Hi, we need a folding camera quadcopter that fits in a jacket pocket. Gift shops and online toy sellers keep asking for one. The buyers are teenagers and first-time flyers who play in the living room or a calm garden and watch the picture on their phone. Plan on 100,000 a year. Without the remote it should cost us about $9 to make.

Ready to fly, with everything fitted, keep it inside 150 x 150 x 32 mm. Folded for the pocket it should be no more than 90 x 75 x 32 mm. Keep it under 45 g, with lift of at least 1.3 times its weight. It runs on a single 3.7 V lithium cell, charges from the micro-USB cables we already pack, and should stay up for six minutes. It has to work with our existing 2.4 GHz remote and send live Wi-Fi video, both out to 30 m. The arms must stay put in flight, even if a motor stalls. They should fold with a push of no more than 3 N, and give way in a crash rather than snap. If it drifts into a wall at 0.5 m/s, the blades mustn't touch the wall or anything else. The remote's stop button has to stop every rotor, even if one part on the board has failed. Small motors wear out, so our repair desk must be able to change one without soldering.

We're a toy moulder and we assemble by hand. The tool room won't promise to fill walls under 0.7 mm, and the line wants one size of screw and one driver for the whole product.

---

## What the pocket and the clock demand

I set the mass at 36 g. My estimates of the single pieces add up to nearer 39 g, so I size the lift for 39 g. The brief's 1.3 times then means 51 g of thrust, or 13 g a rotor.

The pocket decides the layout. A rigid quadcopter inside 75 mm of width has room for two propellers of about 37 mm side by side. At the same weight, ideal hover power goes with one over the diameter, so these need 45/37 = 1.2 times the power of 45 mm ones, and they would blow straight onto the body. I take 45 mm propellers and fold the arms.

## Arms that swing flat

Arms could fold down on level hinges. The motor pods with their propellers stand 27 mm tall, though, and laid beside a 32 mm body they make 32 + 2 x 27 = 86 mm. So the arms swing on upright axes, from 27° past straight sideways to 83° the other way, front arms folding backward and rear arms forward. Thrust then runs parallel to the hinge and cannot fold an arm; in steady flight it is the motor's reaction torque that tries to.

The motor stands 15.5 mm from its pivot. Open, the rotors are 70 mm apart fore and aft and at least 65.6 mm across, so 45 mm propellers clear each other by 20 mm. Folded, the axes on one side are only 25 mm apart. The blades must first be turned 20° off their arms, and the front arms go in first. That is a chore for the user, but it saves folding blades.

## Rotors straight on the motor shafts

Brushless motors would last longer, but each needs its own three-phase driver. At $9 I choose coreless brushed motors, 6 x 15 mm, each switched by one transistor. The propeller presses onto the 0.8 mm shaft, with no gears.

At 26,000 rpm the winding needs 26,000/14,000 + 1.2 A x 1.2 ohm = 3.3 V of the cell's 3.7 V. The shaft gives 0.74 mN m x 2,723 rad/s = 2.0 W. I expect about 15 g of thrust a rotor, which ideally takes 0.9 W through a 45 mm disc. The propellers are polypropylene, which bends when it hits something.

## A pivot that clicks and yields

Each arm turns on a 4.9 mm post of the lower shell and, above it, on a 3.2 mm screw boss of the upper frame, whose tip is centred in the post. That gives about 8 mm of bearing with 0.08 mm of play a side. The arm can rock 2 x 0.08/8 = 0.02 rad, or 1.1°.

A stalled motor twists its arm with 1.8 mN m. Friction alone would be a poor lock and a screw clamp would not yield, so an acetal crescent under the hub presses two noses against the barrel and clicks them over teeth near each stop. I estimate 16 to 32 mN m to fold, which is 1.0 to 2.1 N at the motor, and 7.5 mN m with the loosest mouldings. The steady drag between clicks relies on 0.09 mm of interference, so worn or loose parts lose it first.

Two flat pegs, 0.7 mm thick and curved round the hub, make the crescent turn with the arm. Round 1.2 mm pegs would leave only about 0.5 mm of hub on either side of their holes. The flat ones leave 0.7 mm, and each has 0.7 x 1.7 = 1.19 mm² to take the shear, against 1.13 mm² for a round one.

## Hollow arms, one pair of tools

Each arm is two PC-ABS halves. The lower one snaps onto the upper with a latch loop and shuts in the motor and its leads. A one-piece arm would save a moulding but leave the leads in the open. The same two halves fit all four corners, so four arms need two moulds. The price is an empty aerial hole in two of them.

## Guards that come off for the pocket

Each guard is a 92° bow on two struts, outboard of its propeller. Left on, the folded guards would measure 93 mm across and their struts would foul the canopy. So the collar slides down off the pod, past two 0.15 mm pips, at an estimated 10 N. The user then has four loose pieces to carry.

A 39 g drone at 0.5 m/s carries 0.5 x 0.039 x 0.25 = 4.9 mJ. At an estimated 0.35 N/mm, one guard alone bends 5.3 mm to absorb it. The blade tip is about 5 mm from the struts, so in a hit on a single corner they touch.

## A body in three layers

The canopy could also be the top of the body, saving a tool. The pivot barrels would then be part of the painted piece and need masking. I keep a small canopy for the paint, over a black upper frame and lower shell. All three are ABS with walls of 1.0 to 1.2 mm.

The 3.7 V, 0.25 Ah pouch lies on foam tape on the floor, a little aft to balance the camera. Its bay is 7.2 mm high for a 6 mm pouch, which leaves room for swelling. The flight board lies above it. The Wi-Fi board sits low in the nose over seven belly slots, and warm air leaves under the canopy's left edge.

## Current, leads and radio

Full throttle takes about 5.9 A from a full cell, which can give 0.25 x 30 = 7.5 A. The controller holds the sum to 6 A for the 6.5 A plug. One main transistor feeds all four motors, and each motor has a transistor of its own, so a single shorted one cannot keep a rotor running. A separate watchdog lets the main one conduct only while the controller keeps pulsing it.

Motor leads run through the arm, round the pivot sleeve and between two pegs into the body. They end in keyed plugs. The two 2.4 GHz aerials leave from opposite arms, one for the remote and one for video.

## Moulding and small parts

At 100,000 a year every plastic piece is injection moulded. The lower shell's side openings run to the seam, so it needs no slides, and the canopy has no side openings. The frame has one slide, for the lens bezel's seat, and the lower arm has two small ones for the pips. The feet are TPE. Motors, propellers, cell, camera, switch, connectors, aerials and screws are bought. All ten screws are 1.4 x 4.

## Assembly and repair

The cell goes into the lower shell first, then the Wi-Fi board with the camera, then the flight board. Finished arms drop onto their posts and are plugged in. The frame, already carrying bezel and canopy, closes the body with four screws from below. Propellers and guards go on last.

To change a motor, the repairer pulls its guard and propeller, turns the other blades clear of the canopy, takes out the four screws and lifts off the top. Then the motor is unplugged, on two arms the aerial too, and the arm unlatched. The cell has no hatch and comes out only after the flight board.

## Check against the brief

- **Size ready to fly:** met, about 131 x 129 x 28 mm over the guards.
- **Size folded:** met only with the guards off, at about 77 x 64 x 27 mm over the turned propellers. The client is still to be asked whether the guards may travel loose.
- **Mass under 45 g:** met on estimates of 36 to 39 g; to be weighed.
- **Lift:** 60/39 = 1.5 times the weight by estimate; to be tested.
- **Six minutes:** missed. Hovering takes about 2.5 A, and 0.25 Ah/2.5 A is six minutes only if the cell is run flat. I expect a little over five. A wider pouch does not fit the 20.8 mm bay. A longer one must hold over 0.25 x 6/5 = 0.3 Ah, with a margin for its own added weight, and its room is to be worked out.
- **3.7 V cell and micro-USB:** met for the cell. The socket is a standard micro-B, but its mouth sits just under 1 mm inside the flank, so the fit of the packed cables is to be tested.
- **Remote, video and 30 m range:** to be tested.
- **Arms hold against a stall:** 7.5 against 1.8 mN m by estimate; to be tested.
- **Folding push under 3 N:** 1.0 to 2.1 N by estimate; to be tested. That leaves out the tightest mouldings, whose push is to be worked out.
- **Arms yield in a crash:** to be tested. They yield only in the folding direction, not to a blow along the arm or from above. For those the arms are of PC-ABS, which is tougher than ABS; it flows less easily, so the hub's filling trial must use it.
- **Wall at 0.5 m/s:** missed on one corner, where the bend exceeds the gap; otherwise to be tested. The guards must reach further out; how far is to be worked out, as longer struts are softer and a hit on the nose must not fold the arm.
- **Stop button:** met on the circuit, one fault at a time; to be tested. Two transistors in series with each motor cover a short in either, but one controller commands both, so without the watchdog a controller that locks up could keep the rotors turning. A failed radio could also miss the command. The watchdog cuts the main transistor 0.1 s after the last pulse. The controller's program, not a timer, gives each pulse, and only while the remote's last message is under 0.3 s old. So a frozen controller loses the motors after 0.1 s, and a dead radio after 0.3 + 0.1 = 0.4 s at most. If the watchdog itself sticks, the controller still turns off each motor's own transistor. A lost signal drops the drone, so the range test must show that the existing remote sends without gaps of 0.3 s. The converter that feeds the Wi-Fi board also needs a bench test.
- **Motor change without soldering:** met, if spare motors are stocked with their plugs fitted.
- **Walls of 0.7 mm:** met by the shells, the arms' outer walls and the lower arm's hub. The hub is 2.16 mm thick round the pivot bore and each detent peg's slot is 0.68 mm wide, so (2.16 - 0.68)/2 = 0.74 mm is left on either side, and less only in the chamfers at the slot's mouth. That is close enough to the limit to need a filling trial. The pegs themselves are 0.7 mm thick, right at the limit, and need one too. The blade edges and tips taper to about 0.2 mm, so the propellers are bought from a propeller moulder, made to this shape.
- **One screw and driver:** met.
- **100,000 a year:** served by moulding and the shared arm tools, but not yet shown. It takes 4 x 100,000 = 400,000 of each arm half, so the number of cavities and the hours of hand assembly are to be worked out.
- **$9:** not costed. Brushed motors, shared arm tools and the small painted part serve it. Bought parts, moulding, painting and assembly must be priced and added up before release.

## Next steps

The model below has neither the new guards nor a longer cell; all six steps hold up its release.

1. Try the stop button with a frozen controller and a dead radio.
2. Redraw the guards.
3. Find room for the cell.
4. Run the filling trials of the hub and the flat detent pegs, and test the pegs.
5. Drop-test the arms.
6. Price the parts and the work, and add them up.

design.py (build123d, millimetres) builds the pieces and their assembly, and ends with product, the parts list, where each made piece names the folder of its shop programs. Its other words: bodies: what moves as one, the first standing still; joins: how the copies of a body hold; joints: a tree, each at 0 in the pose drawn; holds_by: the pair that keeps a setting, or hand, or load; flexible: thin and springy; stops: copies that meet at the end of a range; cables: drawn only; order: each copy with the way it comes from, and how far; show: about six seconds of the product at work; bends: pressed aside as the other moves; yearly: how many are made in a year; spec: the ratings, loads, sizes and flows of such a product; drives: what moves each axis; balances: it walks, flies, swims or balances. Part 1 of 2:

FILE: design.py
"""Foldable pocket quadcopter with a nose camera. The nose points to -y; left and right are as seen from the front."""
import math
from functools import cache

from build123d import *


WALL, SIDE_WALL, FRAME_WALL, RIB_T = 1.0, 1.1, 1.15, 1.25
DRAFT = 1
CORE_DRAFT = 0.6
EASE = 0.2  # lead-ins, and the inside corners of bores
SHUT_OFF = 3  # where one half of a mould shuts on the other

# Body
NOSE_Y, TAIL_Y, HALF_WIDTH = -41.5, 35.2, 15.8
NOSE_CORNER, NOSE_CORNER_R = (13.6, -37.6), 6.5
TAIL_CORNER, TAIL_CORNER_R = (14.3, 31.8), 10.5
OVERHANG = 0.3  # of the canopy over the body
BELLY_Z, SEAM_Z = 6, 14.8
FLOOR_Z = BELLY_Z + WALL
# The bowl of the belly: height, step in at the sides, retreat of the chin and of the cheeks, and more of it inside
BELLY = [(16.5, -0.3, -2.8, -1.6, 0), (12.5, 0.04, -1.4, 0.1, 0.1), (9.3, 0.25, 0.1, 2.4, 0.45), (BELLY_Z, 0.6, 4.8, 6.2, -0.6)]
BELLY_R = 1.8
CHIN_Z, CHIN_HALF, CHIN_KNEE, CHIN_END, CHIN_R = 10.1, 2.5, (8.3, 14.1), 12, 5  # the seam dips in a V under the lens
NOSE_PAD_Y = -39.1
DECK_Y, DECK_WIDTH = 24.5, 6  # two cross members of the frame
VENT_WIDTH, VENT_PITCH = 1.2, 2.8
VENT_ROWS = [(-23, 12, 7), (26.5, 7, 3)]  # y, length and count: air comes in under the Wi-Fi board and under the main transistor
OUTLETS, OUTLET_LENGTH, OUTLET_Z = (-16, -11, -6), 3.5, 19.7  # and leaves under the canopy's left edge
LIGHT_X, LIGHT_WINDOW = 5.5, (4, 1.6)  # two windows in the tail

# Canopy
CANOPY_T, CANOPY_EDGE_R = 1.2, 0.5
CROWN = [(-44, 22.6), (-30, 25.4), (-16, 26.6), (-2, 26.9), (12, 26.6), (26, 25.4), (40, 22.9)]  # y and height of the ridge
FLANK = [(3, 0.5), (6.5, 1.75), (10.5, 3.0), (14, 4.25), (18, 6.2)]  # x and fall from the ridge
CANOPY_BOSS_D, BOSS_RELIEF, PILOT_RING_H = 2.8, (0.9, 0.25), 0.8  # a groove round each boss keeps sink off the paint; a ring on the frame locates it

# Folding joints: side, end, pivot x
CORNERS = {"front left": (-1, -1, 20), "front right": (1, -1, 20), "rear left": (-1, 1, 19), "rear right": (1, 1, 19)}
PIVOT_Y = 28
OPEN, FOLDED = 27, -83  # arm angles from straight sideways
ARM_ANGLE = {"front left": OPEN - 20, "front right": OPEN, "rear left": OPEN, "rear right": OPEN}
BARREL_R, BARREL_BORE_R, BARREL_Z0, BARREL_Z1, BARREL_EDGE_R = 5.85, 4.87, 7, 20, 0.4
NECK_FLARE_R, NECK_FLARE_ANGLE, NECK_LENGTH = 2.5, 116, 9
NECK_END = {-1: 4.3, 1: 2.6}  # how far the neck reaches toward nose or tail
RING_R, RING_WIDTH, RING_RISE = 3.4, 0.7, 0.2
BARREL_FLOOR_Z, DECK_Z = BARREL_Z0 + WALL, BARREL_Z1 - WALL
# An arm turns on a post of the lower shell and, above it, on the frame's screw boss, whose tip is centred in the post
POST_R, POST_TOP_Z, SPIGOT, WELL_R, PIVOT_PLAY = 2.45, 12.4, 0.7, 1.5, 0.08
BOSS_TIP_Z, SLEEVE_TOP_Z = POST_TOP_Z - SPIGOT, DECK_Z - 0.2
PASSAGE = 5  # for the leads, from barrel to body
FORK_R, FORK_ANGLE, FORK_SPREAD, PEG_D = 5.55, -168, 16.5, 1.3  # two pegs hold the leads in the passage while the frame goes on
END_PLAY = 0.1

# Arm, along +x from its pivot
ARM_LENGTH, ARM_WIDTH = 15.5, 4.6
ARM_Z0, ARM_SEAM_Z, ARM_Z1 = 9.8, 12.4, 16.5
ARM_TOP_R, ARM_BOTTOM_R, ARM_BLEND_R = 1.7, 1.2, 1
HUB_R, HUB_TOP_Z, HUB_WALL = 4.7, 17, 0.95
HUB_LIP, SLEEVE_R = 1.1, 2.85  # the sleeve runs on the frame's boss, and keeps the leads off it
GUTTER_R, GUTTER_Z, GUTTER_NOTCH = 3.3, 13.9, 68  # the leads lie round the sleeve, and rise through a notch at the back of the hub's roof
POD_R, POD_WAIST_Z = 4.6, 17.8
CAGE_R0, CAGE_R1, CAGE_TOP_Z, CAGE_HOLE = 4.1, 4.0, 20.4, 2.8
WINDOW_WIDTH, WINDOW_Z, WINDOW_DEPTH, WINDOW_R = 2.2, 16, 2.75, 0.5
SEAT_R, SEAT_Z0, SEAT_Z1 = 4.05, 4.4, 8.6  # carries the guard's collar
TOE_R, TOE_Z, TOE_FLOOR_Z, HEEL_Z = 2.8, 1.4, 2.55, 3.3
DUCT_WIDTH, DUCT_REACH, DUCT_BEND_R = 3.6, 5.55, 3
KEY_ANGLE, KEY_WIDTH, KEY_DEPTH = 120, 3.6, 1.4
PIP, PIP_WIDTH, PIP_RAMP, PIP_LAND = 0.15, 1.6, 0.4, 1  # two pips run down grooves in the collar, over a land, and catch under it; it comes off with 10 N
LOOP_X0, LOOP_X1, LOOP_WIDTH, LOOP_TOP_Z = 4.95, 6.05, 4.2, 15.6
LOOP_ROOT_Z, LOOP_GAP, LOOP_WINDOW = 9.7, 0.8, 1.8
BARB, BARB_WIDTH, BARB_TOP_Z = 0.3, 1.4, 14.6
AERIAL_X, AERIAL_D, AERIAL_TIP = 10, 1.1, 1.4
AERIAL_HOLE, BOOT_FLANGE = 1.5, (2.1, 0.6)  # the boot's flange takes a pull on the aerial
AERIAL_PATH, AERIAL_BEND_R = [(0, -WALL), (0, 1.4), (2.7, 1.4), (8.6, -14.3)], 1.3  # up from its hole, outward, and down
AERIAL_HEADING = {"front right": -128, "rear left": -71}  # the limp wires are dressed to clear the folded arms
FOOT_R, FOOT_STUD, FOOT_BARB = 2.3, 1.7, 0.35
SLIP, SNUG, CRUSH = 0.06, 0.02, 0.2  # on the diameter: play of a ribbed seat, interference of a snug one, and over ribs and soft boots
SHAFT_PRESS, COLLAR_PLAY = 0.1, 0.08  # interference of a propeller's flats, and play of a guard's collar

# Detent disc and its teeth in the barrel
DISC_T, DISC_R, LEAF_NOSE, LEAF_TIP = 1.7, 4.4, 118, 12
LEAF_T, LEAF_TAPER = 1.0, 0.5  # the inner edge is off centre, so a leaf is thickest at its root
NOSE_R, NOSE_ORBIT, NOSE_FLANK = 0.7, 4.2, 55  # the noses press on the barrel's bore all the way round, so an arm stays where it is left
TOOTH_RAMP = [(4.61, 0.6), (4.7, 6.4), (4.9, 16)]  # radius, and degrees from the crest: 12 degrees steep, for a nose that is pushed onto it
TOOTH_FLANK = [(4.61, 0.6), (4.9, 3.6)]  # 50 degrees steep, for a nose that is drawn onto it
RAMP_CLICK, FLANK_CLICK = 14, 5  # from a stop to the crest, for each of the two
STUD_ORBIT, STUD_ANGLE, STUD_REACH, STUD_T, STUD_H = 3.6, 20, 13.5, 0.7, 1.4  # two flat studs, each curved round the hub by its reach to either side, drive the disc from the arm

# Guard, about the motor's axis
COLLAR_R, FLANGE_R, FLANGE_T, COLLAR_WALL = 5.15, 5.55, 1.1, 1.05
STRUT_ANGLE, STRUT_WIDTH, STRUT_FLAT, STRUT_BEND_R = 37, 1.7, 1.2, 8
STRUT_DEPTH = (2.0, 1.8, 1.4)  # at the root, the knee and the bow
BOW_R, BOW_ANGLE, BOW_MID, BOW_END, BOW_Z, BOW_T = 29.4, 46, 3.0, 1.35, 26.9, 1.2
STRUT_PATH = [(4.5, 7.5), (23.5, 12.6), (BOW_R - 0.1, BOW_Z)]  # radius and height

# Propeller
PROP_D, PROP_Z = 45, 24.6
PROP_HUB_D, PROP_NECK_D, PROP_Z0, PROP_NECK_Z, PROP_Z1, PROP_DOME_R = 4.0, 3.3, 21, 22.6, 27.4, 1.5
# Stations of a blade: radius, half width, pitch angle and thickness
BLADE = [(0.5, 1.5, 29.5, 0.85), (5, 2.6, 25, 0.85), (9, 3.35, 21, 0.8), (13, 3.6, 17.3, 0.8), (17, 3.2, 15, 0.8), (20.6, 2.1, 13.4, 0.78), (22, 1.15, 12.8, 0.55), (PROP_D / 2, 0.4, 12.6, 0.25)]
AEROFOIL = [(0.05, 0.55), (0.15, 0.92), (0.4, 1), (0.78, 0.92), (0.9, 0.55)]  # share of the chord from the leading edge, and of the thickness
BLADE_EDGE, BLADE_CAMBER_R = 0.2, 22.5  # both edges keep a land
SPIN = {"front left": 1, "front right": -1, "rear left": -1, "rear right": 1}  # 1 is anticlockwise from above
BLADE_ANGLE = {"front left": -23, "front right": -43, "rear left": 28, "rear right": 0}
BLADE_PARK = 20  # for folding, front arms first, the blades are turned so far off their arms that the two of a side lie side by side

# Coreless motor 6 x 15
MOTOR_D, MOTOR_L, MOTOR_SHAFT, MOTOR_SHAFT_L, MOTOR_NOSE = 6, 15, 0.8, 4.5, 2.2
MOTOR_Z = 19.2  # front face of the can
MOTOR_Z0 = MOTOR_Z - MOTOR_L
LEAD_D, LEAD_PITCH, LEAD_BEND_R = 0.5, 1.1, 1.5

# Camera
LENS_Z, BEZEL_Y = 15.9, -41.3
BEZEL_D, BEZEL_RIM, BEZEL_GAP, BEZEL_DISH = 9.4, 1.4, 0.12, 0.4
BEZEL_FLANGE_D, BEZEL_FLANGE_Z = 10.4, BEZEL_Y - NOSE_PAD_Y  # bears on the inside of the nose
BEZEL_BORE, BEZEL_DEPTH, BEZEL_WEB, LENS_D = 6.4, 3.1, 1.1, 3.0
CAMERA_BARREL, CAMERA_BODY, CAMERA_GAP = (6.5, 2), (8, 8, 3), 0.2
CRADLE_LIP, CRADLE_Z, TONGUE_WIDTH = 0.6, 17, 4  # the camera stands between two channels in the lower shell, under a tongue of the frame
CAMERA_Y = BEZEL_Y + BEZEL_DEPTH + BEZEL_WEB + CAMERA_GAP  # front face of the lens barrel
CAMERA_BODY_Y, CAMERA_Z0, CAMERA_Z1 = CAMERA_Y + CAMERA_BARREL[1] + CAMERA_BODY[2] / 2, LENS_Z - CAMERA_BODY[1] / 2, LENS_Z + CAMERA_BODY[1] / 2

# Screws for plastics, 1.4 x 4
SCREW_D, SCREW_L, SCREW_HEAD = 1.4, 4, (2.7, 1.16)
PILOT_D, CLEAR_D, BOSS_D = 1.1, 1.7, 3.2

# Cell 602030
CELL, CELL_Y, CELL_BOARD = (20, 31.5, 6), 5.5, 4.5
CELL_PAD, PAD_R = (16, 22, 0.4), 1
BAY_WIDTH, BAY_HEIGHT, BAY_WALL_LENGTH = 20.8, 7.2, 15  # takes the largest cell, swollen by a tenth; two walls keep bosses and switch pins off the pouch

# Boards
BOARD_T = 0.8
FLIGHT_Z, FLIGHT_HALF, FLIGHT_Y0, FLIGHT_Y1 = FLOOR_Z + CELL_PAD[2] + BAY_HEIGHT, 13.5, -19.3, 19.3
FLIGHT_TAIL_HALF, FLIGHT_TAIL_Y = 11.2, 27
FLIGHT_SCREWS = [(11.9, -5.2), (-11.9, 5.2)]
LEDGE_Y, TAB_Y, TAB_X = 15, 20.2, 13.7
WIFI_Z, WIFI_HALF, WIFI_Y0, WIFI_Y1, WIFI_CORNER = 10.8, 12, -33.3, -12.3, 2.5
FLIGHT_TOP, WIFI_TOP, CELL_Z = FLIGHT_Z + BOARD_T, WIFI_Z + BOARD_T, FLOOR_Z + CELL_PAD[2]
WIFI_SCREWS = [(9.8, -14.4), (-9.8, -14.4)]
WIFI_LEDGE, WIFI_NOTCH = (8.2, -31.8), (5.6, -30.6, 0.6)  # the notch passes round the camera: half width, y and corner
BAROMETER, SENSOR_FOAM = (-9, -2), (6, 6, 3)
# x, y and the way that the leads leave
MOTOR_SOCKETS = {"front left": (-9, -15.6, -90), "front right": (4.8, -15.6, -90), "rear left": (-8, 23, 90), "rear right": (8, 23, 90)}
LINK_SOCKETS = [(-2.1, -15.6, -90), (-6.6, -19.6, -90)]  # on the flight board and on the Wi-Fi board
CELL_SOCKET = (0, 22, 90)
CAMERA_CONNECTOR = (0, -25.6, -90)  # under the Wi-Fi board
PLUG_PITCH, PLUG_H, PLUG_FRONT, PLUG_BACK = 1.2, 1.55, 2.5, -2.0
CELL_PLUG_PITCH, CELL_PLUG_H, CELL_PLUG_FRONT, CELL_LEAD_D = 2.0, 2.0, 5.5, 1.3  # the leads are AWG 22
CAMERA_CONNECTOR_H, CAMERA_CONNECTOR_FRONT = 2.0, 3.8
AERIAL_SOCKETS = {"front right": (9.7, -27.2, -90), "rear left": (-11.8, 11.4, 90)}  # on the Wi-Fi board and on the flight board
COAX_SOCKET, COAX_PLUG = (2, 0.25, 1.4, 0.6), (1.9, 1.0, 2.6)  # MHF 5: base and ring, each across and high; cap across and high, and its reach

# Right flank
USB_AT, USB_SHELL, USB_MOUTH, USB_FLANGE = (11, -12.8), (7.5, 5, 2.45), (6.9, 1.85), 0.25  # USB micro-B
SWITCH_AT, SWITCH_BODY, SWITCH_LEVER, SWITCH_TRAVEL = (12.1, 3), (8.5, 3.5, 3.7), (2, 2.5, 1.5), 2
SWITCH_PIN_PITCH, SWITCH_HOLE = 2.5, 0.9

BOTTOM = (Align.CENTER, Align.CENTER, Align.MIN)
TOP = (Align.CENTER, Align.CENTER, Align.MAX)
TO_X = (Align.MAX, Align.CENTER)


def polar(radius, angle):
    return radius * math.cos(math.radians(angle)), radius * math.sin(math.radians(angle))


def lean(height, angle=DRAFT):
    return height * math.tan(math.radians(angle))


def level(z):
    return Plane.XY.offset(z)


def pivot(corner):
    side, end, x = CORNERS[corner]
    return side * x, end * PIVOT_Y


def heading(corner, angle):
    """An arm's angle as a direction in the product."""
    side, end, _ = CORNERS[corner]
    x, y = polar(1, angle)
    return math.degrees(math.atan2(end * y, side * x))


def about_pivot(corner, radius, angle):
    """A place in plan, from a pivot; the angle counts like an arm's."""
    (x, y), (dx, dy) = pivot(corner), polar(radius, heading(corner, angle))
    return x + dx, y + dy


def sector(half_angle):
    """The corners of a fan about +x."""
    return [(0, 0), *(polar(12, half_angle * k / 2) for k in range(-2, 3))]


def turned(profile, x=0, y=0):
    """A body of revolution about an upright axis, from (radius, height) corners; a third number chamfers the corner."""
    with BuildPart() as body:
        with BuildSketch(Plane.XZ) as section:
            Polygon(*[corner[:2] for corner in profile], align=None)
            for corner in profile:
                if any(corner[2:]):
                    chamfer(section.vertices().sort_by_distance(corner[:2])[0], corner[2])
        revolve(axis=Axis.Z)
    return body.part.translate((x, y, 0))


def post(radius, z0, z1, x=0, y=0, angle=CORE_DRAFT, tip=0):
    """A round post or pin that narrows from z0 to z1."""
    return turned([(0, z0), (radius, z0), (radius - lean(abs(z1 - z0), angle), z1, tip), (0, z1)], x, y)


def drafted(outline, z0, z1, angle):
    """An outline at z0, drawn to z1 and narrowing by its draft (widening, if that is negative)."""
    with BuildPart() as body:
        with BuildSketch(level(z0)):
            add(outline)
        extrude(amount=abs(z1 - z0), dir=(0, 0, z1 - z0))
        sides = [f for f in body.faces() if abs(f.normal_at().Z) < 0.5]
        draft(sides, Plane((0, 0, z0), z_dir=(0, 0, z1 - z0)), angle)
    return body.part


def rib(x, y, length, width, z0, z1, angle=CORE_DRAFT):
    """A rib or pocket that narrows from z0 to z1."""
    with BuildSketch() as outline:
        with Locations((x, y)):
            Rectangle(length, width)
    return drafted(outline.sketch, z0, z1, angle)


def crush_ribs(wall, tip, z0, z1, count):
    """V ribs that stand from a round wall to the radius tip. They have a lead-in at z0 and end at z1."""
    rise, lead = tip - wall, math.copysign(0.4, z1 - z0)
    with BuildPart() as ridge:
        for z, apex in ((z0, wall - rise / 2), (z0 + lead, tip), (z1, tip)):
            with BuildSketch(level(z)):
                Polygon((apex, 0), (apex - 2.5 * rise, 2 * rise), (apex - 2.5 * rise, -2 * rise), align=None)
        loft(ruled=True)
    return [ridge.part.rotate(Axis.Z, 360 * k / count) for k in range(count)]


# ---------------------------------------------------------------- body

@cache
def plan(inset, chin=0, cheek=0):
    """The body's outline from above: four arcs and four corner radii."""
    (nx, ny), (tx, ty) = NOSE_CORNER, TAIL_CORNER
    with BuildSketch() as outline:
        with BuildLine():
            ThreePointArc((-nx, ny + cheek), (0, NOSE_Y + chin), (nx, ny + cheek))
            ThreePointArc((nx, ny + cheek), (HALF_WIDTH, 0), (tx, ty))
            ThreePointArc((tx, ty), (0, TAIL_Y), (-tx, ty))
            ThreePointArc((-tx, ty), (-HALF_WIDTH, 0), (-nx, ny + cheek))
        make_face()
        fillet(outline.vertices().group_by(Axis.Y)[0], NOSE_CORNER_R)
        fillet(outline.vertices().group_by(Axis.Y)[-1], TAIL_CORNER_R)
    with BuildSketch() as inner:
        with BuildLine():
            for arc in outline.edges():
                ThreePointArc(*[arc @ t + (arc.arc_center - arc @ t).normalized() * inset for t in (0, 0.5, 1)])
        make_face()
    return inner.sketch


@cache
def crown(upper, lower):
    """What lies between two copies of the canopy's surface, raised by upper and by lower."""
    fall = [(-x, dz) for x, dz in FLANK[::-1]] + [(0, 0)] + FLANK
    with BuildPart() as layer:
        for y, z in CROWN:
            with BuildSketch(Plane.XZ.offset(-y)):
                with BuildLine():
                    top = Spline([(x, z + upper - dz) for x, dz in fall])
                    under = Spline([(x, z + lower - dz) for x, dz in fall])
                    Line(top @ 0, under @ 0)
                    Line(top @ 1, under @ 1)
                make_face()
        loft()
    return layer.part


def lug(corner, z):
    """A pivot barrel and its neck, from the seam up or down to z."""
    side, end, x = CORNERS[corner]
    at = lambda u, v: (side * (x + u), end * (PIVOT_Y + v))
    touch, (cx, cy) = polar(BARREL_R, -NECK_FLARE_ANGLE), polar(BARREL_R + NECK_FLARE_R, -NECK_FLARE_ANGLE)
    neck = (-math.sqrt(BARREL_R**2 - NECK_END[end] ** 2), NECK_END[end])
    corners = [at(cx - NECK_FLARE_R, cy - 1.5), at(-NECK_LENGTH, cy - 1.5), at(-NECK_LENGTH, neck[1]), at(*neck)]
    with BuildSketch() as outline:
        with BuildLine():
            ThreePointArc(at(*neck), at(BARREL_R, 0), at(*touch))
            ThreePointArc(at(*touch), at(cx, cy + NECK_FLARE_R), at(cx - NECK_FLARE_R, cy))
            Polyline(at(cx - NECK_FLARE_R, cy), *corners)
        make_face()
        fillet([outline.vertices().sort_by_distance(p)[0] for p in corners], 1)
    with BuildPart() as body:
        add(drafted(outline.sketch, SEAM_Z, z, DRAFT))
        fillet(body.faces().filter_by(Axis.Z).sort_by(lambda f: abs(f.center().Z - z))[0].edges(), BARREL_EDGE_R)
    return body.part


def arm_slot(corner, z):
    """The arm's way through a barrel, from the seam up or down to z; its two ends are the stops, and lie flat on the arm's flanks."""
    sweep = (OPEN - FOLDED) / 2
    apex = (ARM_WIDTH / 2 + lean(SEAM_Z - ARM_SEAM_Z, CORE_DRAFT)) / math.sin(math.radians(sweep))
    x, y = polar(9.5, sweep)
    with BuildSketch() as slot:
        with Locations(Location(pivot(corner), heading(corner, (OPEN + FOLDED) / 2))):
            Polygon((-apex, 0), (x - apex, -y), (BARREL_R + 2, 0), (x - apex, y), align=None)
    return drafted(slot.sketch, SEAM_Z, z, CORE_DRAFT) & post(BARREL_R + 0.25, SEAM_Z, z, *pivot(corner), SHUT_OFF)


def chin(gap=0):
    """The V of the seam under the lens, and all above it up to the seam's level."""
    half = [(CHIN_HALF, CHIN_Z - gap), (CHIN_KNEE[0], CHIN_KNEE[1] - gap), (CHIN_END + 5 * gap, SEAM_Z)]
    with BuildPart() as wedge:
        with BuildSketch(Plane.XZ.offset(35)) as section:
            Polygon(*half, *[(-x, z) for x, z in half[::-1]], align=None)
            fillet(section.vertices().sort_by(Axis.Y)[:4], CHIN_R)
        extrude(amount=30)
    return wedge.part


def above_seam(gap=0):
    with BuildPart() as space:
        with Locations((0, 0, SEAM_Z)):
            Box(100, 130, 40, align=BOTTOM)
        add(chin(gap))
    return space.part


@cache
def belly(wall):
    """The lower body's skin, or with a wall the room in it: an upright band, and a bowl that meets it in a crease which dips under the lens."""
    side = wall * SIDE_WALL / WALL
    with BuildPart() as body:
        for z, inset, retreat, cheek, inside in BELLY:
            with BuildSketch(level(max(z, BELLY_Z + wall))):
                add(plan(OVERHANG + inset + side, retreat + inside * wall, cheek + inside * wall))
        loft()
        fillet(body.faces().sort_by(Axis.Z)[0].edges(), BELLY_R - wall)
        add(drafted(plan(OVERHANG + side - lean(wall)), SEAM_Z + wall, 0, DRAFT), mode=Mode.INTERSECT)
    return body.part


@cache
def lower_rooms():
    """What is open to the top in the lower shell."""
    with BuildPart() as room:
        add(belly(WALL))
        add([post(BARREL_R, SEAM_Z + 2, BELLY_Z, *pivot(c)) for c in CORNERS], mode=Mode.SUBTRACT)
    bores = [post(BARREL_BORE_R, SEAM_Z, BARREL_FLOOR_Z, *pivot(c), tip=EASE / 2) for c in CORNERS]
    slots = [arm_slot(c, ARM_Z0 - END_PLAY) for c in CORNERS]
    return [room.part, *bores, *slots]


def detent_teeth(corner):
    """Two teeth near each stop. Each turns its ramp to the leaf's root, so that no nose can wedge on it."""
    with BuildPart() as teeth:
        for stop, way in ((OPEN, -1), (FOLDED, 1)):
            for nose in (1, -1):
                crest = stop + nose * LEAF_NOSE + way * (RAMP_CLICK if way == nose else FLANK_CLICK)
                ramp = [about_pivot(corner, radius, crest - nose * angle) for radius, angle in TOOTH_RAMP]
                flank = [about_pivot(corner, radius, crest + nose * angle) for radius, angle in TOOTH_FLANK]
                with BuildSketch(level(BARREL_Z0 + WALL / 2)):
                    with BuildLine():
                        ThreePointArc(*ramp)
                        Polyline(ramp[0], *flank, about_pivot(corner, BARREL_R - WALL / 2, crest - nose * TOOTH_RAMP[1][1]), ramp[-1])
                    make_face()
                extrude(amount=ARM_Z0 - END_PLAY - BARREL_Z0 - WALL / 2, dir=(0, 0, 1))
    return teeth.part


def pivot_post(corner):
    """Its top is recessed for the tip of the frame's boss."""
    top, recess = POST_R - lean(POST_TOP_Z - BARREL_FLOOR_Z, CORE_DRAFT), (BOSS_D + SLIP) / 2
    return turned([(0, BARREL_FLOOR_Z), (POST_R, BARREL_FLOOR_Z), (top, POST_TOP_Z, EASE), (recess + 0.3, POST_TOP_Z), (recess, POST_TOP_Z - 0.3), (recess, BOSS_TIP_Z), (0, BOSS_TIP_Z)], *pivot(corner))


def camera_cradle():
    """Two upright channels with a ledge and a crush rib in each."""
    width, _, depth = CAMERA_BODY
    with BuildPart() as cradle:
        for side in (1, -1):
            with BuildSketch(mode=Mode.PRIVATE) as outline:
                with Locations((side * (width + RIB_T - CRADLE_LIP) / 2, CAMERA_BODY_Y)):
                    RectangleRounded(RIB_T + CRADLE_LIP, depth + 2 * FRAME_WALL, 0.6)
            add(drafted(outline.sketch, BELLY_Z, CRADLE_Z, CORE_DRAFT))
        add(rib(0, CAMERA_BODY_Y, width + SLIP, depth + SLIP, CAMERA_Z0, CRADLE_Z, -CORE_DRAFT), mode=Mode.SUBTRACT)
        chamfer([edge for edge in cradle.edges().group_by(Axis.Z)[-1] if abs(edge.center().X) < width / 2 + 0.2 and abs(edge.center().Y - CAMERA_BODY_Y) < depth / 2 + 0.2], 0.3)
        with Locations((0, CAMERA_BODY_Y)):
            add(crush_ribs(width / 2 + SLIP, (width - CRUSH) / 2, CRADLE_Z - WALL, CAMERA_Z0, 2))
    return cradle.part


def light_windows():
    width, height = LIGHT_WINDOW
    return [rib(side * LIGHT_X, TAIL_Y - 1.5, width, 4, SEAM_Z, SEAM_Z - height, SHUT_OFF) for side in (1, -1)]


def make_lower_shell():
    with BuildPart() as shell:
        add(belly(0))
        add([lug(c, BARREL_Z0) for c in CORNERS])
        for room in (*lower_rooms(), *light_windows(), chin(0.05)):
            add(room, mode=Mode.SUBTRACT)
        for corner in CORNERS:
            add([pivot_post(corner), detent_teeth(corner)])
            add(post(WELL_R, BARREL_Z0, BOSS_TIP_Z - WALL, *pivot(corner)), mode=Mode.SUBTRACT)
            with Locations((*pivot(corner), BOSS_TIP_Z)):
                Cylinder(CLEAR_D / 2, WALL, align=TOP, mode=Mode.SUBTRACT)
            add([post(PEG_D / 2, SEAM_Z, SLEEVE_TOP_Z, *about_pivot(corner, FORK_R, FORK_ANGLE + way * FORK_SPREAD), tip=EASE) for way in (1, -1)])
        add([rib(side * (BAY_WIDTH + RIB_T) / 2, 0, RIB_T, BAY_WALL_LENGTH, FLOOR_Z - 0.3, FLIGHT_Z - 0.4) for side in (1, -1)])
        for screws, z in ((FLIGHT_SCREWS, FLIGHT_Z), (WIFI_SCREWS, WIFI_Z)):  # board bosses
            for x, y in screws:
                add(post(BOSS_D / 2 - 0.1, FLOOR_Z - 0.3, z, x, y))
                with Locations((x, y, z)):
                    Cylinder(PILOT_D / 2, SCREW_L - BOARD_T + 0.55, align=TOP, mode=Mode.SUBTRACT)
        webs = [rib(math.copysign(13.9, x), y, 2.2, RIB_T, BELLY_Z, FLIGHT_Z - 0.5) for x, y in FLIGHT_SCREWS]
        for side in (1, -1):  # ledges under the boards, and tabs that locate the frame
            webs += [rib(side * 12.8, LEDGE_Y, 4.6, RIB_T, BELLY_Z, FLIGHT_Z), rib(side * 13.8, -LEDGE_Y - 3, 2.6, RIB_T, BELLY_Z, FLIGHT_Z),
                     rib(side * WIFI_LEDGE[0], WIFI_LEDGE[1], RIB_T, 2.5, BELLY_Z, WIFI_Z)]
            for end in (1, -1):
                webs.append(rib(side * (TAB_X + 0.2), end * TAB_Y, 3, RIB_T + 0.1, BELLY_Z, SEAM_Z - 0.2))
                add(rib(side * (TAB_X - 0.6), end * TAB_Y, 1.2, FRAME_WALL, SEAM_Z - 0.2, SEAM_Z + 1.2, 2))
        add([web & belly(WALL / 2) for web in webs])
        add(camera_cradle() & belly(WALL / 2))
        add(camera_cradle() & above_seam())
        add(rib(0, CELL_Y - CELL[1] / 2 - 1, 12, FRAME_WALL, FLOOR_Z - 0.3, FLOOR_Z + 2.5))  # stop for the cell
        with BuildSketch(level(BELLY_Z)):
            for y, length, count in VENT_ROWS:
                with Locations((0, y)), GridLocations(VENT_PITCH, 0, count, 1):
                    SlotOverall(length, VENT_WIDTH, rotation=90)
        extrude(amount=WALL, mode=Mode.SUBTRACT)
    return shell.part


ROOM_WAIST_Z = DECK_Z + WALL / 2


@cache
def frame_room(z):
    """The room in the frame, from its waist down or up to z."""
    with BuildSketch() as room:
        add(plan(OVERHANG + FRAME_WALL + lean(ROOM_WAIST_Z - SEAM_Z)))
        with Locations((0, NOSE_PAD_Y)):
            Rectangle(40, 10, align=(Align.CENTER, Align.MAX), mode=Mode.SUBTRACT)
        with Locations(*map(pivot, CORNERS)):
            Circle(BARREL_R + 0.3, mode=Mode.SUBTRACT)
    return drafted(room.sketch, ROOM_WAIST_Z, z, -DRAFT)


@cache
def frame_openings():
    """What is open to the seam in the frame: barrels, arm slots, lead passages, and the notches for socket and switch."""
    bores = [post(BARREL_BORE_R, SEAM_Z, DECK_Z, *pivot(c), tip=EASE) for c in CORNERS]
    slots = [arm_slot(c, ARM_Z1 + END_PLAY) for c in CORNERS]
    passages = [rib(side * (x - 5.5), end * (PIVOT_Y - 1.1), 5, PASSAGE, SEAM_Z, DECK_Z) for side, end, x in CORNERS.values()]
    usb = rib(HALF_WIDTH - 0.5, USB_AT[1], 4, USB_SHELL[0] + 2 * USB_FLANGE + 0.8, SEAM_Z, FLIGHT_TOP + USB_SHELL[2] + 2 * USB_FLANGE, SHUT_OFF)
    switch = rib(HALF_WIDTH - 0.5, SWITCH_AT[1], 4, SWITCH_LEVER[0] + SWITCH_TRAVEL + 1, SEAM_Z, FLIGHT_TOP + 2.9, SHUT_OFF)
    return [*bores, *slots, *passages, usb, switch]


BEZEL_PLACE = Location((0, BEZEL_Y, LENS_Z), (90, 0, 0))


def bezel_seat():
    """The stepped hole in the nose."""
    rim, seat = BEZEL_D / 2 + BEZEL_GAP, (BEZEL_D - SNUG) / 2
    return BEZEL_PLACE * turned([(0, 25), (rim + 1.4, 25), (rim, -BEZEL_RIM), (seat, -BEZEL_RIM), (seat, -3), (0, -3)])


def boss_radius(z):
    return BOSS_D / 2 + lean(z - BOSS_TIP_Z, CORE_DRAFT)


def tongue(grow, z0, z1, angle):
    """From the front cross member over the camera."""
    root, tip = -DECK_Y - CANOPY_BOSS_D / 2 - 0.4, CAMERA_BODY_Y - 1
    return rib(0, (root + tip) / 2, TONGUE_WIDTH + 2 * grow, root - tip + 2 * grow, z0, z1, angle)


def make_upper_frame():
    with BuildPart() as frame:
        add(drafted(plan(OVERHANG - lean(SEAM_Z - CHIN_Z + 1)), CHIN_Z - 1, 27, DRAFT))
        add(above_seam(), mode=Mode.INTERSECT)
        add([lug(c, BARREL_Z1) for c in CORNERS])
        add([frame_room(CHIN_Z - 2), frame_room(30)], mode=Mode.SUBTRACT)
        with BuildSketch(level(DECK_Z)):
            with Locations((0, DECK_Y), (0, -DECK_Y)):
                Rectangle(27.6, DECK_WIDTH)
                Circle(CLEAR_D / 2, mode=Mode.SUBTRACT)
        extrude(amount=WALL)
        for opening in frame_openings():
            add(opening, mode=Mode.SUBTRACT)
        add(canopy_room(), mode=Mode.SUBTRACT)
        add(bezel_seat(), mode=Mode.SUBTRACT)
        add([rib(-HALF_WIDTH + 1, y, 3, OUTLET_LENGTH, OUTLET_Z, OUTLET_Z + 4, -SHUT_OFF) for y in OUTLETS], mode=Mode.SUBTRACT)
        add(tongue(0, CAMERA_Z1 + END_PLAY, CAMERA_Z1 + END_PLAY + CANOPY_T, DRAFT))
        seat, top = CANOPY_BOSS_D / 2 + SLIP, BARREL_Z1 + PILOT_RING_H
        for y in (DECK_Y, -DECK_Y):
            add(turned([(seat, BARREL_Z1), (seat + WALL, BARREL_Z1), (seat + WALL, top), (seat + 0.3, top), (seat, top - 0.3)], 0, y))
        for x, y in map(pivot, CORNERS):
            add(turned([(PILOT_D / 2, BOSS_TIP_Z), (BOSS_D / 2 - 0.2, BOSS_TIP_Z), (BOSS_D / 2, BOSS_TIP_Z + 0.2), (boss_radius(DECK_Z), DECK_Z), (PILOT_D / 2, DECK_Z)], x, y))
            inner, outer = RING_R - RING_WIDTH / 2, RING_R + RING_WIDTH / 2
            add(turned([(inner, BARREL_Z1), (outer, BARREL_Z1), (outer - 0.1, BARREL_Z1 + RING_RISE), (inner + 0.1, BARREL_Z1 + RING_RISE)], x, y))
    return frame.part


def canopy_room():
    """All that lies above the canopy's underside, and a little past its edge."""
    with BuildPart() as room:
        add(drafted(plan(-0.05), SEAM_Z, 35, -DRAFT))
        add(crown(12, -CANOPY_T), mode=Mode.INTERSECT)
    return room.part


def make_canopy():
    with BuildPart() as canopy:
        with BuildSketch(level(SEAM_Z)):
            add(plan(0))
        extrude(amount=20)
        add(crown(0, -CANOPY_T), mode=Mode.INTERSECT)
        fillet(canopy.faces().sort_by(Axis.Z)[-1].edges(), CANOPY_EDGE_R)
        width, depth = BOSS_RELIEF
        for y in (DECK_Y, -DECK_Y):  # screw bosses
            add(post(CANOPY_BOSS_D / 2 + width, BARREL_Z1, 30, 0, y) - crown(12, depth - CANOPY_T), mode=Mode.SUBTRACT)
            add(post(CANOPY_BOSS_D / 2, BARREL_Z1, 30, 0, y, -CORE_DRAFT) - crown(12, -CANOPY_T / 2))
            with Locations((0, y, BARREL_Z1)):
                Cylinder(PILOT_D / 2, 4.4, align=BOTTOM, mode=Mode.SUBTRACT)
    return canopy.part


def make_camera_bezel():
    """The rim of the dished front face lies on z = 0."""
    bore, back = BEZEL_BORE / 2, -BEZEL_DEPTH - BEZEL_WEB
    rim, flange = BEZEL_D / 2, BEZEL_FLANGE_D / 2
    with BuildPart() as bezel:
        add(turned([(bore, -BEZEL_DISH, EASE / 2), (rim - 0.3, 0), (rim, -0.3), (rim, BEZEL_FLANGE_Z), (flange, BEZEL_FLANGE_Z), (flange, BEZEL_FLANGE_Z - WALL),
                    (bore + WALL, BEZEL_FLANGE_Z - WALL, EASE), (bore + WALL - 0.4, back), (LENS_D / 2, back), (LENS_D / 2, -BEZEL_DEPTH), (bore - 0.2, -BEZEL_DEPTH, EASE)]))
        add(crush_ribs(rim, rim + CRUSH / 2, 0.2 - BEZEL_RIM, BEZEL_FLANGE_Z, 4))
    return bezel.part


# ---------------------------------------------------------------- arm

def beam(z, radius, start, wall=0):
    """Half of the arm's beam from its seam to z, or with a wall the channel in it."""
    way = math.copysign(1, z - ARM_SEAM_Z)
    half, height = ARM_WIDTH / 2 - wall, abs(z - ARM_SEAM_Z) - wall
    with BuildPart() as body:
        with BuildSketch(Plane.YZ.offset(start)) as section:
            corners = [(-half, 0), (half, 0), (half - lean(height, CORE_DRAFT), way * height), (lean(height, CORE_DRAFT) - half, way * height)]
            Polygon(*[(y, ARM_SEAM_Z + dz) for y, dz in corners][::int(way)], align=None)
            fillet(section.vertices().group_by(Axis.Y)[-1 if way > 0 else 0], max(radius - wall, 0.3))
        extrude(amount=ARM_LENGTH - 2 - start)
    return body.part


def beam_and_pod(z, radius, profile):
    """Half of the beam, blended into that half of the pod."""
    with BuildPart() as body:
        add(beam(z, radius, HUB_R - HUB_WALL))
        add(turned(profile, ARM_LENGTH))
        fillet([edge for edge in body.edges(Select.NEW) if abs(edge.center().Z - ARM_SEAM_Z) > 0.1], ARM_BLEND_R)
    return body.part


def windows():
    half, flare = WINDOW_WIDTH / 2, 0.8
    with BuildPart() as window:
        with BuildSketch(mode=Mode.PRIVATE) as outline:
            Polygon((WINDOW_DEPTH, -half), (POD_R + 0.4, -half - flare), (POD_R + 0.4, half + flare), (WINDOW_DEPTH, half), align=None)
        add(drafted(outline.sketch, WINDOW_Z, CAGE_TOP_Z + 1, -SHUT_OFF))
        fillet(window.faces().sort_by(Axis.Z)[0].edges().sort_by(Axis.X)[1:3], WINDOW_R)
    return [window.part.rotate(Axis.Z, 45 + 90 * k).translate((ARM_LENGTH, 0, 0)) for k in range(4)]


def upper_arm_rooms():
    """Hub, the notch in its roof, channel and motor seat: what is open to the seam."""
    seat, bore, hole, roof = (MOTOR_D + SLIP) / 2, HUB_R - HUB_WALL, SLEEVE_R + SLIP / 2, HUB_TOP_Z - HUB_WALL
    hub = turned([(0, ARM_SEAM_Z), (bore, ARM_SEAM_Z), (bore - lean(roof - ARM_SEAM_Z, CORE_DRAFT), roof), (hole, roof, EASE), (hole, HUB_TOP_Z), (0, HUB_TOP_Z)])
    with BuildPart() as notch:
        with BuildSketch(level(ARM_SEAM_Z)):
            Polygon(*sector(GUTTER_NOTCH), align=None, rotation=180)
        extrude(amount=HUB_TOP_Z - ARM_SEAM_Z)
        add(post(bore, ARM_SEAM_Z, HUB_TOP_Z), mode=Mode.INTERSECT)
    return [hub, notch.part, beam(ARM_Z1, ARM_TOP_R, 0, WALL),
            turned([(0, ARM_SEAM_Z), (seat + 0.3, ARM_SEAM_Z), (seat, ARM_SEAM_Z + 0.4), (seat, MOTOR_Z, EASE), (0, MOTOR_Z)], ARM_LENGTH)]


def make_upper_arm():
    with BuildPart() as arm:
        add(turned([(0, ARM_SEAM_Z), (HUB_R, ARM_SEAM_Z), (HUB_R - 0.05, HUB_TOP_Z - 0.3), (HUB_R - 0.3, HUB_TOP_Z), (0, HUB_TOP_Z)]))
        add(beam_and_pod(ARM_Z1, ARM_TOP_R, [(0, ARM_SEAM_Z), (POD_R, ARM_SEAM_Z), (CAGE_R0, POD_WAIST_Z), (CAGE_R1, CAGE_TOP_Z - 0.3), (CAGE_R1 - 0.3, CAGE_TOP_Z), (0, CAGE_TOP_Z)]))
        with BuildSketch(Plane.XZ):  # the barb for the latch loop
            with Locations((ARM_LENGTH, 0)):
                Polygon((POD_R - 0.5, ARM_SEAM_Z), (LOOP_X0 - 0.05, ARM_SEAM_Z), (LOOP_X0 + BARB, BARB_TOP_Z - 0.35), (LOOP_X0 + BARB, BARB_TOP_Z), (POD_R - 0.5, BARB_TOP_Z), align=None)
        extrude(amount=BARB_WIDTH / 2, both=True)
        for room in (*upper_arm_rooms(), *windows()):
            add(room, mode=Mode.SUBTRACT)
        with Locations((ARM_LENGTH, 0)):
            add(crush_ribs((MOTOR_D + SLIP) / 2, (MOTOR_D - CRUSH) / 2, MOTOR_Z - 2.4, MOTOR_Z, 4))
        with Locations((ARM_LENGTH, 0, MOTOR_Z)):
            Cylinder(CAGE_HOLE / 2, 2, align=BOTTOM, mode=Mode.SUBTRACT)
        with Locations((AERIAL_X, 0, ARM_Z1)):
            Cylinder(AERIAL_HOLE / 2, 2 * WALL + 0.8, mode=Mode.SUBTRACT)
    return arm.part


def keys(gap=0):
    """The two V keys that set the guard straight."""
    with BuildPart() as body:
        for angle in (KEY_ANGLE, -KEY_ANGLE):
            with BuildSketch(Plane.YZ.rotated((0, 0, angle)).offset(SEAT_R - 0.6)):
                Polygon((-KEY_WIDTH / 2 - gap, SEAT_Z1), (0, SEAT_Z1 - KEY_DEPTH - gap), (KEY_WIDTH / 2 + gap, SEAT_Z1), align=None)
            extrude(amount=2.6)
    return body.part


def latch_side():
    """All that lies beyond the leaning inner face of the latch loop."""
    foot = ARM_LENGTH + LOOP_X0 - lean(BARB_TOP_Z - SEAT_Z1, SHUT_OFF)
    return rib(foot + 0.95, 0, 1.9, 2 * LOOP_WIDTH, SEAT_Z1, LOOP_TOP_Z + 1, SHUT_OFF)


def lead_duct(reach, width, z0, z1, radius):
    """The duct on the pod's inner side; its foot follows the bend of the leads."""
    with BuildPart() as duct:
        add(rib(ARM_LENGTH - (reach + 1.2) / 2, 0, reach - 1.2, width, z0, z1))
        fillet(duct.faces().sort_by(Axis.Z)[0].edges().sort_by(Axis.X)[0], radius)
    return duct.part


def lower_arm_rooms():
    """Channel, motor cup, lead duct and the gap behind the latch: what is open to the seam."""
    cup, duct, x = MOTOR_D / 2 + 0.03, DUCT_REACH - WALL, ARM_LENGTH + LOOP_X0
    gap = rib(x, 0, 2 * LOOP_GAP + 0.1, 6, LOOP_TOP_Z, LOOP_ROOT_Z) & rib(x, 0, 4, LOOP_WIDTH + 0.7, LOOP_TOP_Z, LOOP_ROOT_Z, SHUT_OFF)
    return [beam(ARM_Z0, ARM_BOTTOM_R, HUB_R + 0.5, FRAME_WALL),
            turned([(0, ARM_SEAM_Z), (cup + 0.25, ARM_SEAM_Z), (cup + 0.07, ARM_SEAM_Z - 0.25), (cup, MOTOR_Z0 - END_PLAY), (cup - 0.45, MOTOR_Z0 - END_PLAY),
                    (TOE_R - 0.75, TOE_FLOOR_Z, EASE), (0, TOE_FLOOR_Z)], ARM_LENGTH),
            lead_duct(duct, DUCT_WIDTH - 1.7, ARM_SEAM_Z, TOE_FLOOR_Z, DUCT_BEND_R - WALL),
            gap - latch_side()]


def loop_window():
    with BuildPart() as window:
        add([rib(ARM_LENGTH + LOOP_X0, 0, 4, LOOP_WINDOW, ARM_SEAM_Z, z, angle) for z, angle in ((BARB_TOP_Z + 0.05, SHUT_OFF), (SEAT_Z1, -CORE_DRAFT))])
        add(latch_side(), mode=Mode.INTERSECT)
    return window.part


def hub_bores():
    """For the post and for the boss. Each tapers as its journal does, so the play is the same from end to end."""
    step = POST_TOP_Z + 2 * END_PLAY
    bottom, top = [POST_R + PIVOT_PLAY - lean(z - BARREL_FLOOR_Z, CORE_DRAFT) for z in (ARM_Z0, step)]
    neck, mouth = [boss_radius(z) + PIVOT_PLAY for z in (step, SLEEVE_TOP_Z)]
    return [turned([(0, ARM_Z0), (bottom + 0.3, ARM_Z0), (bottom, ARM_Z0 + 0.3), (top, step), (0, step)]),
            turned([(0, step), (neck, step), (mouth, SLEEVE_TOP_Z - 0.4), (mouth + 0.4, SLEEVE_TOP_Z), (0, SLEEVE_TOP_Z)])]


def pips():
    """Round like the seat, with a gentle ramp that wedges the collar up against its shoulder."""
    foot = SEAT_Z0 + PIP
    crest = foot - PIP_RAMP
    with BuildPart() as pair:
        add(turned([(0, HEEL_Z + 0.2), (SEAT_R - 0.4, HEEL_Z + 0.2), (SEAT_R + PIP, crest - 0.15), (SEAT_R + PIP, crest), (SEAT_R, foot), (0, foot)]))
        Box(PIP_WIDTH, 20, 20, mode=Mode.INTERSECT)
    return pair.part.translate((ARM_LENGTH, 0, 0))


def detent_studs(grip=0, play=0):
    """The detent disc's two studs, from z = 0 up; with a grip and play, the slots for them."""
    inner, outer, top = STUD_ORBIT - STUD_T / 2 + grip, STUD_ORBIT + STUD_T / 2 - grip, STUD_H + play
    with BuildPart() as stud:
        with BuildSketch():
            Polygon(*sector(STUD_REACH), align=None)
        extrude(amount=top)
        add(turned([(inner, 0), (outer, 0), (outer, top, EASE / 2), (inner, top, EASE / 2)]), mode=Mode.INTERSECT)
    return [stud.part.rotate(Axis.Z, way * STUD_ANGLE) for way in (1, -1)]


def make_lower_arm():
    lip, lip_z = HUB_R - HUB_WALL - SLIP / 2, ARM_SEAM_Z + HUB_LIP
    with BuildPart() as arm:
        add(turned([(0, ARM_Z0), (HUB_R - 0.3, ARM_Z0), (HUB_R - 0.03, ARM_Z0 + 0.3), (HUB_R, ARM_SEAM_Z), (lip, ARM_SEAM_Z), (lip - 0.03, lip_z, EASE), (SLEEVE_R, lip_z),
                    (SLEEVE_R - lean(SLEEVE_TOP_Z - lip_z, CORE_DRAFT), SLEEVE_TOP_Z, EASE), (0, SLEEVE_TOP_Z)]))
        add([ridge.rotate(Axis.Z, 60) for ridge in crush_ribs(lip - 0.03, lip + (SLIP + CRUSH) / 2, lip_z - 0.3, ARM_SEAM_Z, 3)])  # they grip the upper half's hub
        add(beam_and_pod(ARM_Z0, ARM_BOTTOM_R, [(0, TOE_Z), (TOE_R, TOE_Z), (SEAT_R - 0.5, HEEL_Z), (SEAT_R, HEEL_Z + 0.5), (SEAT_R, SEAT_Z1),
                                                (POD_R - 0.07, SEAT_Z1), (POD_R, ARM_SEAM_Z), (0, ARM_SEAM_Z)]))
        add((keys() & post(POD_R - 0.07, SEAT_Z1, SEAT_Z0)).translate((ARM_LENGTH, 0, 0)))
        add(lead_duct(DUCT_REACH, DUCT_WIDTH + 0.1, ARM_Z0 + 0.6, TOE_Z + 0.1, DUCT_BEND_R))
        add(pips())
        add(rib(ARM_LENGTH + (LOOP_X1 + POD_R) / 2, 0, LOOP_X1 - POD_R, LOOP_WIDTH, ARM_SEAM_Z, LOOP_TOP_Z))
        fillet(arm.edges(Select.LAST).group_by(Axis.Z)[-1].filter_by(Axis.X), 0.9)
        add(rib(ARM_LENGTH + (LOOP_X1 + POD_R - 1) / 2, 0, LOOP_X1 - POD_R + 1, LOOP_WIDTH, ARM_SEAM_Z, SEAT_Z1 + 0.1))
        add(loop_window(), mode=Mode.SUBTRACT)
        for room in (*lower_arm_rooms(), *hub_bores()):
            add(room, mode=Mode.SUBTRACT)
        add([slot.translate((0, 0, ARM_Z0)) for slot in detent_studs(SNUG / 2, END_PLAY)], mode=Mode.SUBTRACT)
        with Locations((ARM_LENGTH, 0, TOE_Z)):
            Cylinder(FOOT_STUD / 2, TOE_FLOOR_Z - TOE_Z, align=BOTTOM, mode=Mode.SUBTRACT)
    return arm.part


def make_detent_disc():
    """The top face lies on z = 0. A crescent of two leaves, whose noses click over the teeth in the barrel."""
    foot = NOSE_R / math.sin(math.radians(NOSE_FLANK))
    with BuildSketch() as nose:
        with BuildLine():
            tip = CenterArc((0, 0), NOSE_R, -NOSE_FLANK, 2 * NOSE_FLANK)
            Polyline(tip @ 1, (0, foot), (0, -foot), tip @ 0)
        make_face()
    with BuildPart() as disc:
        with BuildSketch():
            Circle(DISC_R)
            with Locations((-LEAF_TAPER, 0)):
                Circle(DISC_R - LEAF_T, mode=Mode.SUBTRACT)
            Polygon(*sector(LEAF_NOSE + LEAF_TIP), align=None, mode=Mode.INTERSECT)
            with PolarLocations(NOSE_ORBIT, 2, -LEAF_NOSE, 2 * LEAF_NOSE, endpoint=True):
                add(nose.sketch)
        extrude(amount=-DISC_T)
        for angle in (LEAF_NOSE, -LEAF_NOSE):  # lead-ins
            with Locations(Rot(0, 0, angle) * Location((NOSE_ORBIT + NOSE_R, 0, -DISC_T), (0, 45, 0))):
                Box(0.35, 2 * NOSE_R, 0.35, mode=Mode.SUBTRACT)
        add(detent_studs())
        for way in (1, -1):  # a crush rib on the outer end of each stud
            angle = way * (STUD_ANGLE + STUD_REACH)
            with Locations(Location((*polar(STUD_ORBIT, angle), 0), angle + way * 90)):
                add(crush_ribs(-SNUG, CRUSH / 2, STUD_H - 0.3, 0, 1))
    return disc.part


def make_foot():
    with BuildPart() as foot:
        Cone(FOOT_R, TOE_R, TOE_Z, align=BOTTOM)
        fillet(foot.edges().sort_by(Axis.Z)[0], 0.6)
        stud, head = FOOT_STUD / 2, TOE_FLOOR_Z  # a barbed stud snaps through the pod's floor
        add(turned([(0, TOE_Z), (stud, TOE_Z), (stud, head), (stud + FOOT_BARB, head), (stud + FOOT_BARB, head + 0.15), (stud - 0.2, head + 0.5), (0, head + 0.5)]))
    return foot.part


# ---------------------------------------------------------------- guard and propellers

def strut_line():
    """The struts' centre line, in the plane XZ; it runs on through the bow."""
    knee, top = Vector(STRUT_PATH[1]), Vector(STRUT_PATH[2])
    with BuildLine(Plane.XZ) as line:
        FilletPolyline(*STRUT_PATH[:2], tuple(top + (top - knee).normalized() * 2.5)[:2], radius=STRUT_BEND_R)
    return line.wire()


def collar_rooms():
    bore, land = SEAT_R + COLLAR_PLAY / 2, SEAT_Z0 + PIP_LAND
    groove = SEAT_R + PIP + SLIP
    grooves = turned([(0, land), (bore, land), (groove, land + 0.8), (groove, SEAT_Z1), (0, SEAT_Z1)]) & rib(0, 0, PIP_WIDTH + 0.4, 20, SEAT_Z1, SEAT_Z0)
    return [turned([(0, SEAT_Z0), (bore, SEAT_Z0), (bore, SEAT_Z1 - 0.3), (bore + 0.3, SEAT_Z1), (0, SEAT_Z1)]),
            rib(-DUCT_REACH / 2 - 0.1, 0, DUCT_REACH, DUCT_WIDTH + 0.3, SEAT_Z1, SEAT_Z0), keys(0.08), grooves]

def make_guard():
    line = strut_line()
    with BuildPart() as strut:
        root, knee, top = STRUT_DEPTH
        for edge, depths in zip(line.order_edges(), ((root, knee), (knee,), (knee, top))):
            for t, depth in enumerate(depths):
                with BuildSketch(Plane(edge @ t, x_dir=(0, 1, 0), z_dir=edge % t)):
                    half = [(STRUT_FLAT / 2, -depth / 2), (STRUT_WIDTH / 2, 0), (STRUT_FLAT / 2, depth / 2)]
                    Polygon(*half, *[(-x, -y) for x, y in half], align=None)
            if edge.geom_type == GeomType.LINE:
                loft(ruled=True)
            else:
                sweep(path=edge)
        split(bisect_by=level(BOW_Z + BOW_T - 0.35), keep=Keep.BOTTOM)
    with BuildPart() as guard:
        with BuildSketch(level(BOW_Z)) as bow:
            with BuildLine():
                inner = CenterArc((0, 0), BOW_R, -BOW_ANGLE, 2 * BOW_ANGLE)
                outer = ThreePointArc(polar(BOW_R + BOW_END, -BOW_ANGLE), (BOW_R + BOW_MID, 0), polar(BOW_R + BOW_END, BOW_ANGLE))
                for end in (0, 1):
                    Line(inner @ end, outer @ end)
            make_face()
            fillet(bow.vertices(), 0.6)
        extrude(amount=BOW_T)
        chamfer(guard.faces().sort_by(Axis.Z)[-1].edges(), EASE)
        add(turned([(0, SEAT_Z0), (COLLAR_R - 0.15, SEAT_Z0), (COLLAR_R, SEAT_Z1), (0, SEAT_Z1)]))
        with BuildSketch(level(SEAT_Z1)):
            Circle(FLANGE_R)
            Rectangle(10, 12, align=TO_X, mode=Mode.SUBTRACT)
        extrude(amount=-FLANGE_T)
        with BuildSketch(mode=Mode.PRIVATE) as bulge:  # passes round the lead duct
            with Locations((-2, 0)):
                RectangleRounded(DUCT_REACH + COLLAR_WALL - 1.9, DUCT_WIDTH + 0.3 + 2 * COLLAR_WALL, 0.9, align=TO_X)
        add(drafted(bulge.sketch, SEAT_Z1, SEAT_Z0, CORE_DRAFT))
        add([strut.part.rotate(Axis.Z, way * STRUT_ANGLE) for way in (1, -1)])
        for room in collar_rooms():
            add(room, mode=Mode.SUBTRACT)
    return guard.part


def blade_middle(spin, angle, y):
    """The height of a blade's cambered middle surface, at a station's pitch angle."""
    return PROP_Z + spin * lean(y, angle) - y**2 / (2 * BLADE_CAMBER_R)


def propeller(spin):
    with BuildPart() as blade:
        for radius, half, angle, thickness in BLADE:
            chord = [(spin * half * (1 - 2 * along), BLADE_EDGE + share * (thickness - BLADE_EDGE)) for along, share in [(0, 0), *AEROFOIL, (1, 0)]]
            with BuildSketch(Plane.YZ.offset(radius)):
                with BuildLine():
                    top, under = [Spline([(y, blade_middle(spin, angle, y) + way * depth / 2) for y, depth in chord]) for way in (1, -1)]
                    Line(top @ 0, under @ 0)
                    Line(top @ 1, under @ 1)
                make_face()
        loft()
    with BuildPart() as prop:
        with BuildSketch(Plane.XZ) as section:
            Polygon((0, PROP_Z0), (PROP_NECK_D / 2 - 0.05, PROP_Z0), (PROP_NECK_D / 2, PROP_NECK_Z - 0.5), (PROP_HUB_D / 2, PROP_NECK_Z), (PROP_HUB_D / 2, PROP_Z1), (0, PROP_Z1), align=None)
            fillet(section.vertices().group_by(Axis.Y)[-1].sort_by(Axis.X)[-1], PROP_DOME_R)
        revolve(axis=Axis.Z)
        add([blade.part, blade.part.rotate(Axis.Z, 180)])
        with BuildSketch(level(PROP_Z0)):  # three flats grip the shaft
            Circle((MOTOR_SHAFT - SNUG) / 2)
            RegularPolygon((MOTOR_SHAFT - SHAFT_PRESS) / 2, 3, major_radius=False, mode=Mode.INTERSECT)
        extrude(amount=MOTOR_Z + MOTOR_SHAFT_L - PROP_Z0, mode=Mode.SUBTRACT)
        add(turned([(0, PROP_Z0), (MOTOR_SHAFT / 2 + 0.25, PROP_Z0), (0, PROP_Z0 + MOTOR_SHAFT / 2 + 0.25)]), mode=Mode.SUBTRACT)
    return prop.part


def make_propeller_ccw():
    return propeller(1)


def make_propeller_cw():
    return propeller(-1)


# ---------------------------------------------------------------- boards and pads

def flight_outline():
    half = [(FLIGHT_HALF, FLIGHT_Y0), (FLIGHT_HALF, FLIGHT_Y1 - 2), (FLIGHT_TAIL_HALF, FLIGHT_Y1 + 0.3), (FLIGHT_TAIL_HALF, FLIGHT_TAIL_Y)]
    return half + [(-x, y) for x, y in half[::-1]]


def wifi_outline():
    x, y, corner = WIFI_NOTCH
    half = [(x - corner, y), (x, y - corner), (x, WIFI_Y0), (WIFI_HALF - WIFI_CORNER, WIFI_Y0), (WIFI_HALF, WIFI_Y0 + WIFI_CORNER), (WIFI_HALF, WIFI_Y1)]
    return half + [(-x, y) for x, y in half[::-1]]


def make_flight_board():
    with BuildPart() as board:
        with BuildSketch():
            Polygon(*flight_outline(), align=None)
            with Locations(*FLIGHT_SCREWS):
                Circle(CLEAR_D / 2, mode=Mode.SUBTRACT)
            with Locations(SWITCH_AT), GridLocations(0, SWITCH_PIN_PITCH, 1, 3):
                Circle(SWITCH_HOLE / 2, mode=Mode.SUBTRACT)
        extrude(amount=BOARD_T)
    return board.part


def make_wifi_board():
    with BuildPart() as board:
        with BuildSketch():
            Polygon(*wifi_outline(), align=None)
            with Locations(*WIFI_SCREWS):
                Circle(CLEAR_D / 2, mode=Mode.SUBTRACT)
        extrude(amount=BOARD_T)
    return board.part


def pad(length, width, thickness):
    with BuildPart() as foam:
        with BuildSketch():
            RectangleRounded(length, width, PAD_R)
        extrude(amount=thickness)
    return foam.part


def make_cell_pad():
    return pad(*CELL_PAD)


def make_sensor_foam():
    return pad(*SENSOR_FOAM)


# ---------------------------------------------------------------- bought parts

def make_motor_can():
    """Drawn can with its hollow magnet and the two sintered bushes; the front face lies on z = 0."""
    outer, bore = MOTOR_D / 2, MOTOR_SHAFT / 2 + 0.03
    with BuildPart() as can:
        with BuildSketch(Plane.XZ) as section:
            Polygon((bore, 0.5), (MOTOR_NOSE / 2, 0.5), (MOTOR_NOSE / 2, 0), (outer, 0), (outer, -MOTOR_L), (outer - 0.3, -MOTOR_L), (outer - 0.3, -0.4),
                    (1.1, -0.4), (1.1, -1.6), (2.15, -1.6), (2.15, -11.8), (bore, -11.8), (bore, -10.3), (0.7, -10.3), (0.7, -1), (bore, -1), align=None)
            fillet(section.vertices().sort_by_distance((outer, 0))[0], 0.4)
        revolve(axis=Axis.Z)
    return can.part


def make_motor_rotor():
    """Shaft, cup-shaped winding, coil plate and commutator."""
    shaft = MOTOR_SHAFT / 2
    return turned([(0, MOTOR_SHAFT_L), (shaft - 0.1, MOTOR_SHAFT_L), (shaft, MOTOR_SHAFT_L - 0.1), (shaft, -11.85), (0.9, -11.85), (0.9, -12.2), (2.3, -12.2),
                   (2.3, -1.6), (2.55, -1.6), (2.55, -12.8), (0.7, -12.8), (0.7, -14.1), (0, -14.1)])


def make_motor_cap():
    """Brush holder with the two lead holes and four crimp notches."""
    with BuildPart() as cap:
        add(turned([(0, -MOTOR_L), (MOTOR_D / 2 - 0.3, -MOTOR_L), (MOTOR_D / 2 - 0.3, -13.1), (1.9, -13.1), (1.9, -14.15), (0, -14.15)]))
        with Locations((0, 0, -MOTOR_L)):
            with PolarLocations(MOTOR_D / 2 - 0.3, 4, 45):
                Box(0.8, 0.9, 0.4, align=BOTTOM, mode=Mode.SUBTRACT)
            with GridLocations(0, LEAD_PITCH, 1, 2):
                Cylinder(LEAD_D / 2, 0.3, align=BOTTOM, mode=Mode.SUBTRACT)
    return cap.part


def make_cell():
    width, length, height = CELL
    with BuildPart() as cell:
        with Locations((0, -CELL_BOARD / 2)):
            Box(width, length - CELL_BOARD, height, align=BOTTOM)
        fillet(cell.edges().filter_by(Axis.Y), 1.5)
        fillet(cell.faces().sort_by(Axis.Y)[0].edges(), 0.6)
    return cell.part
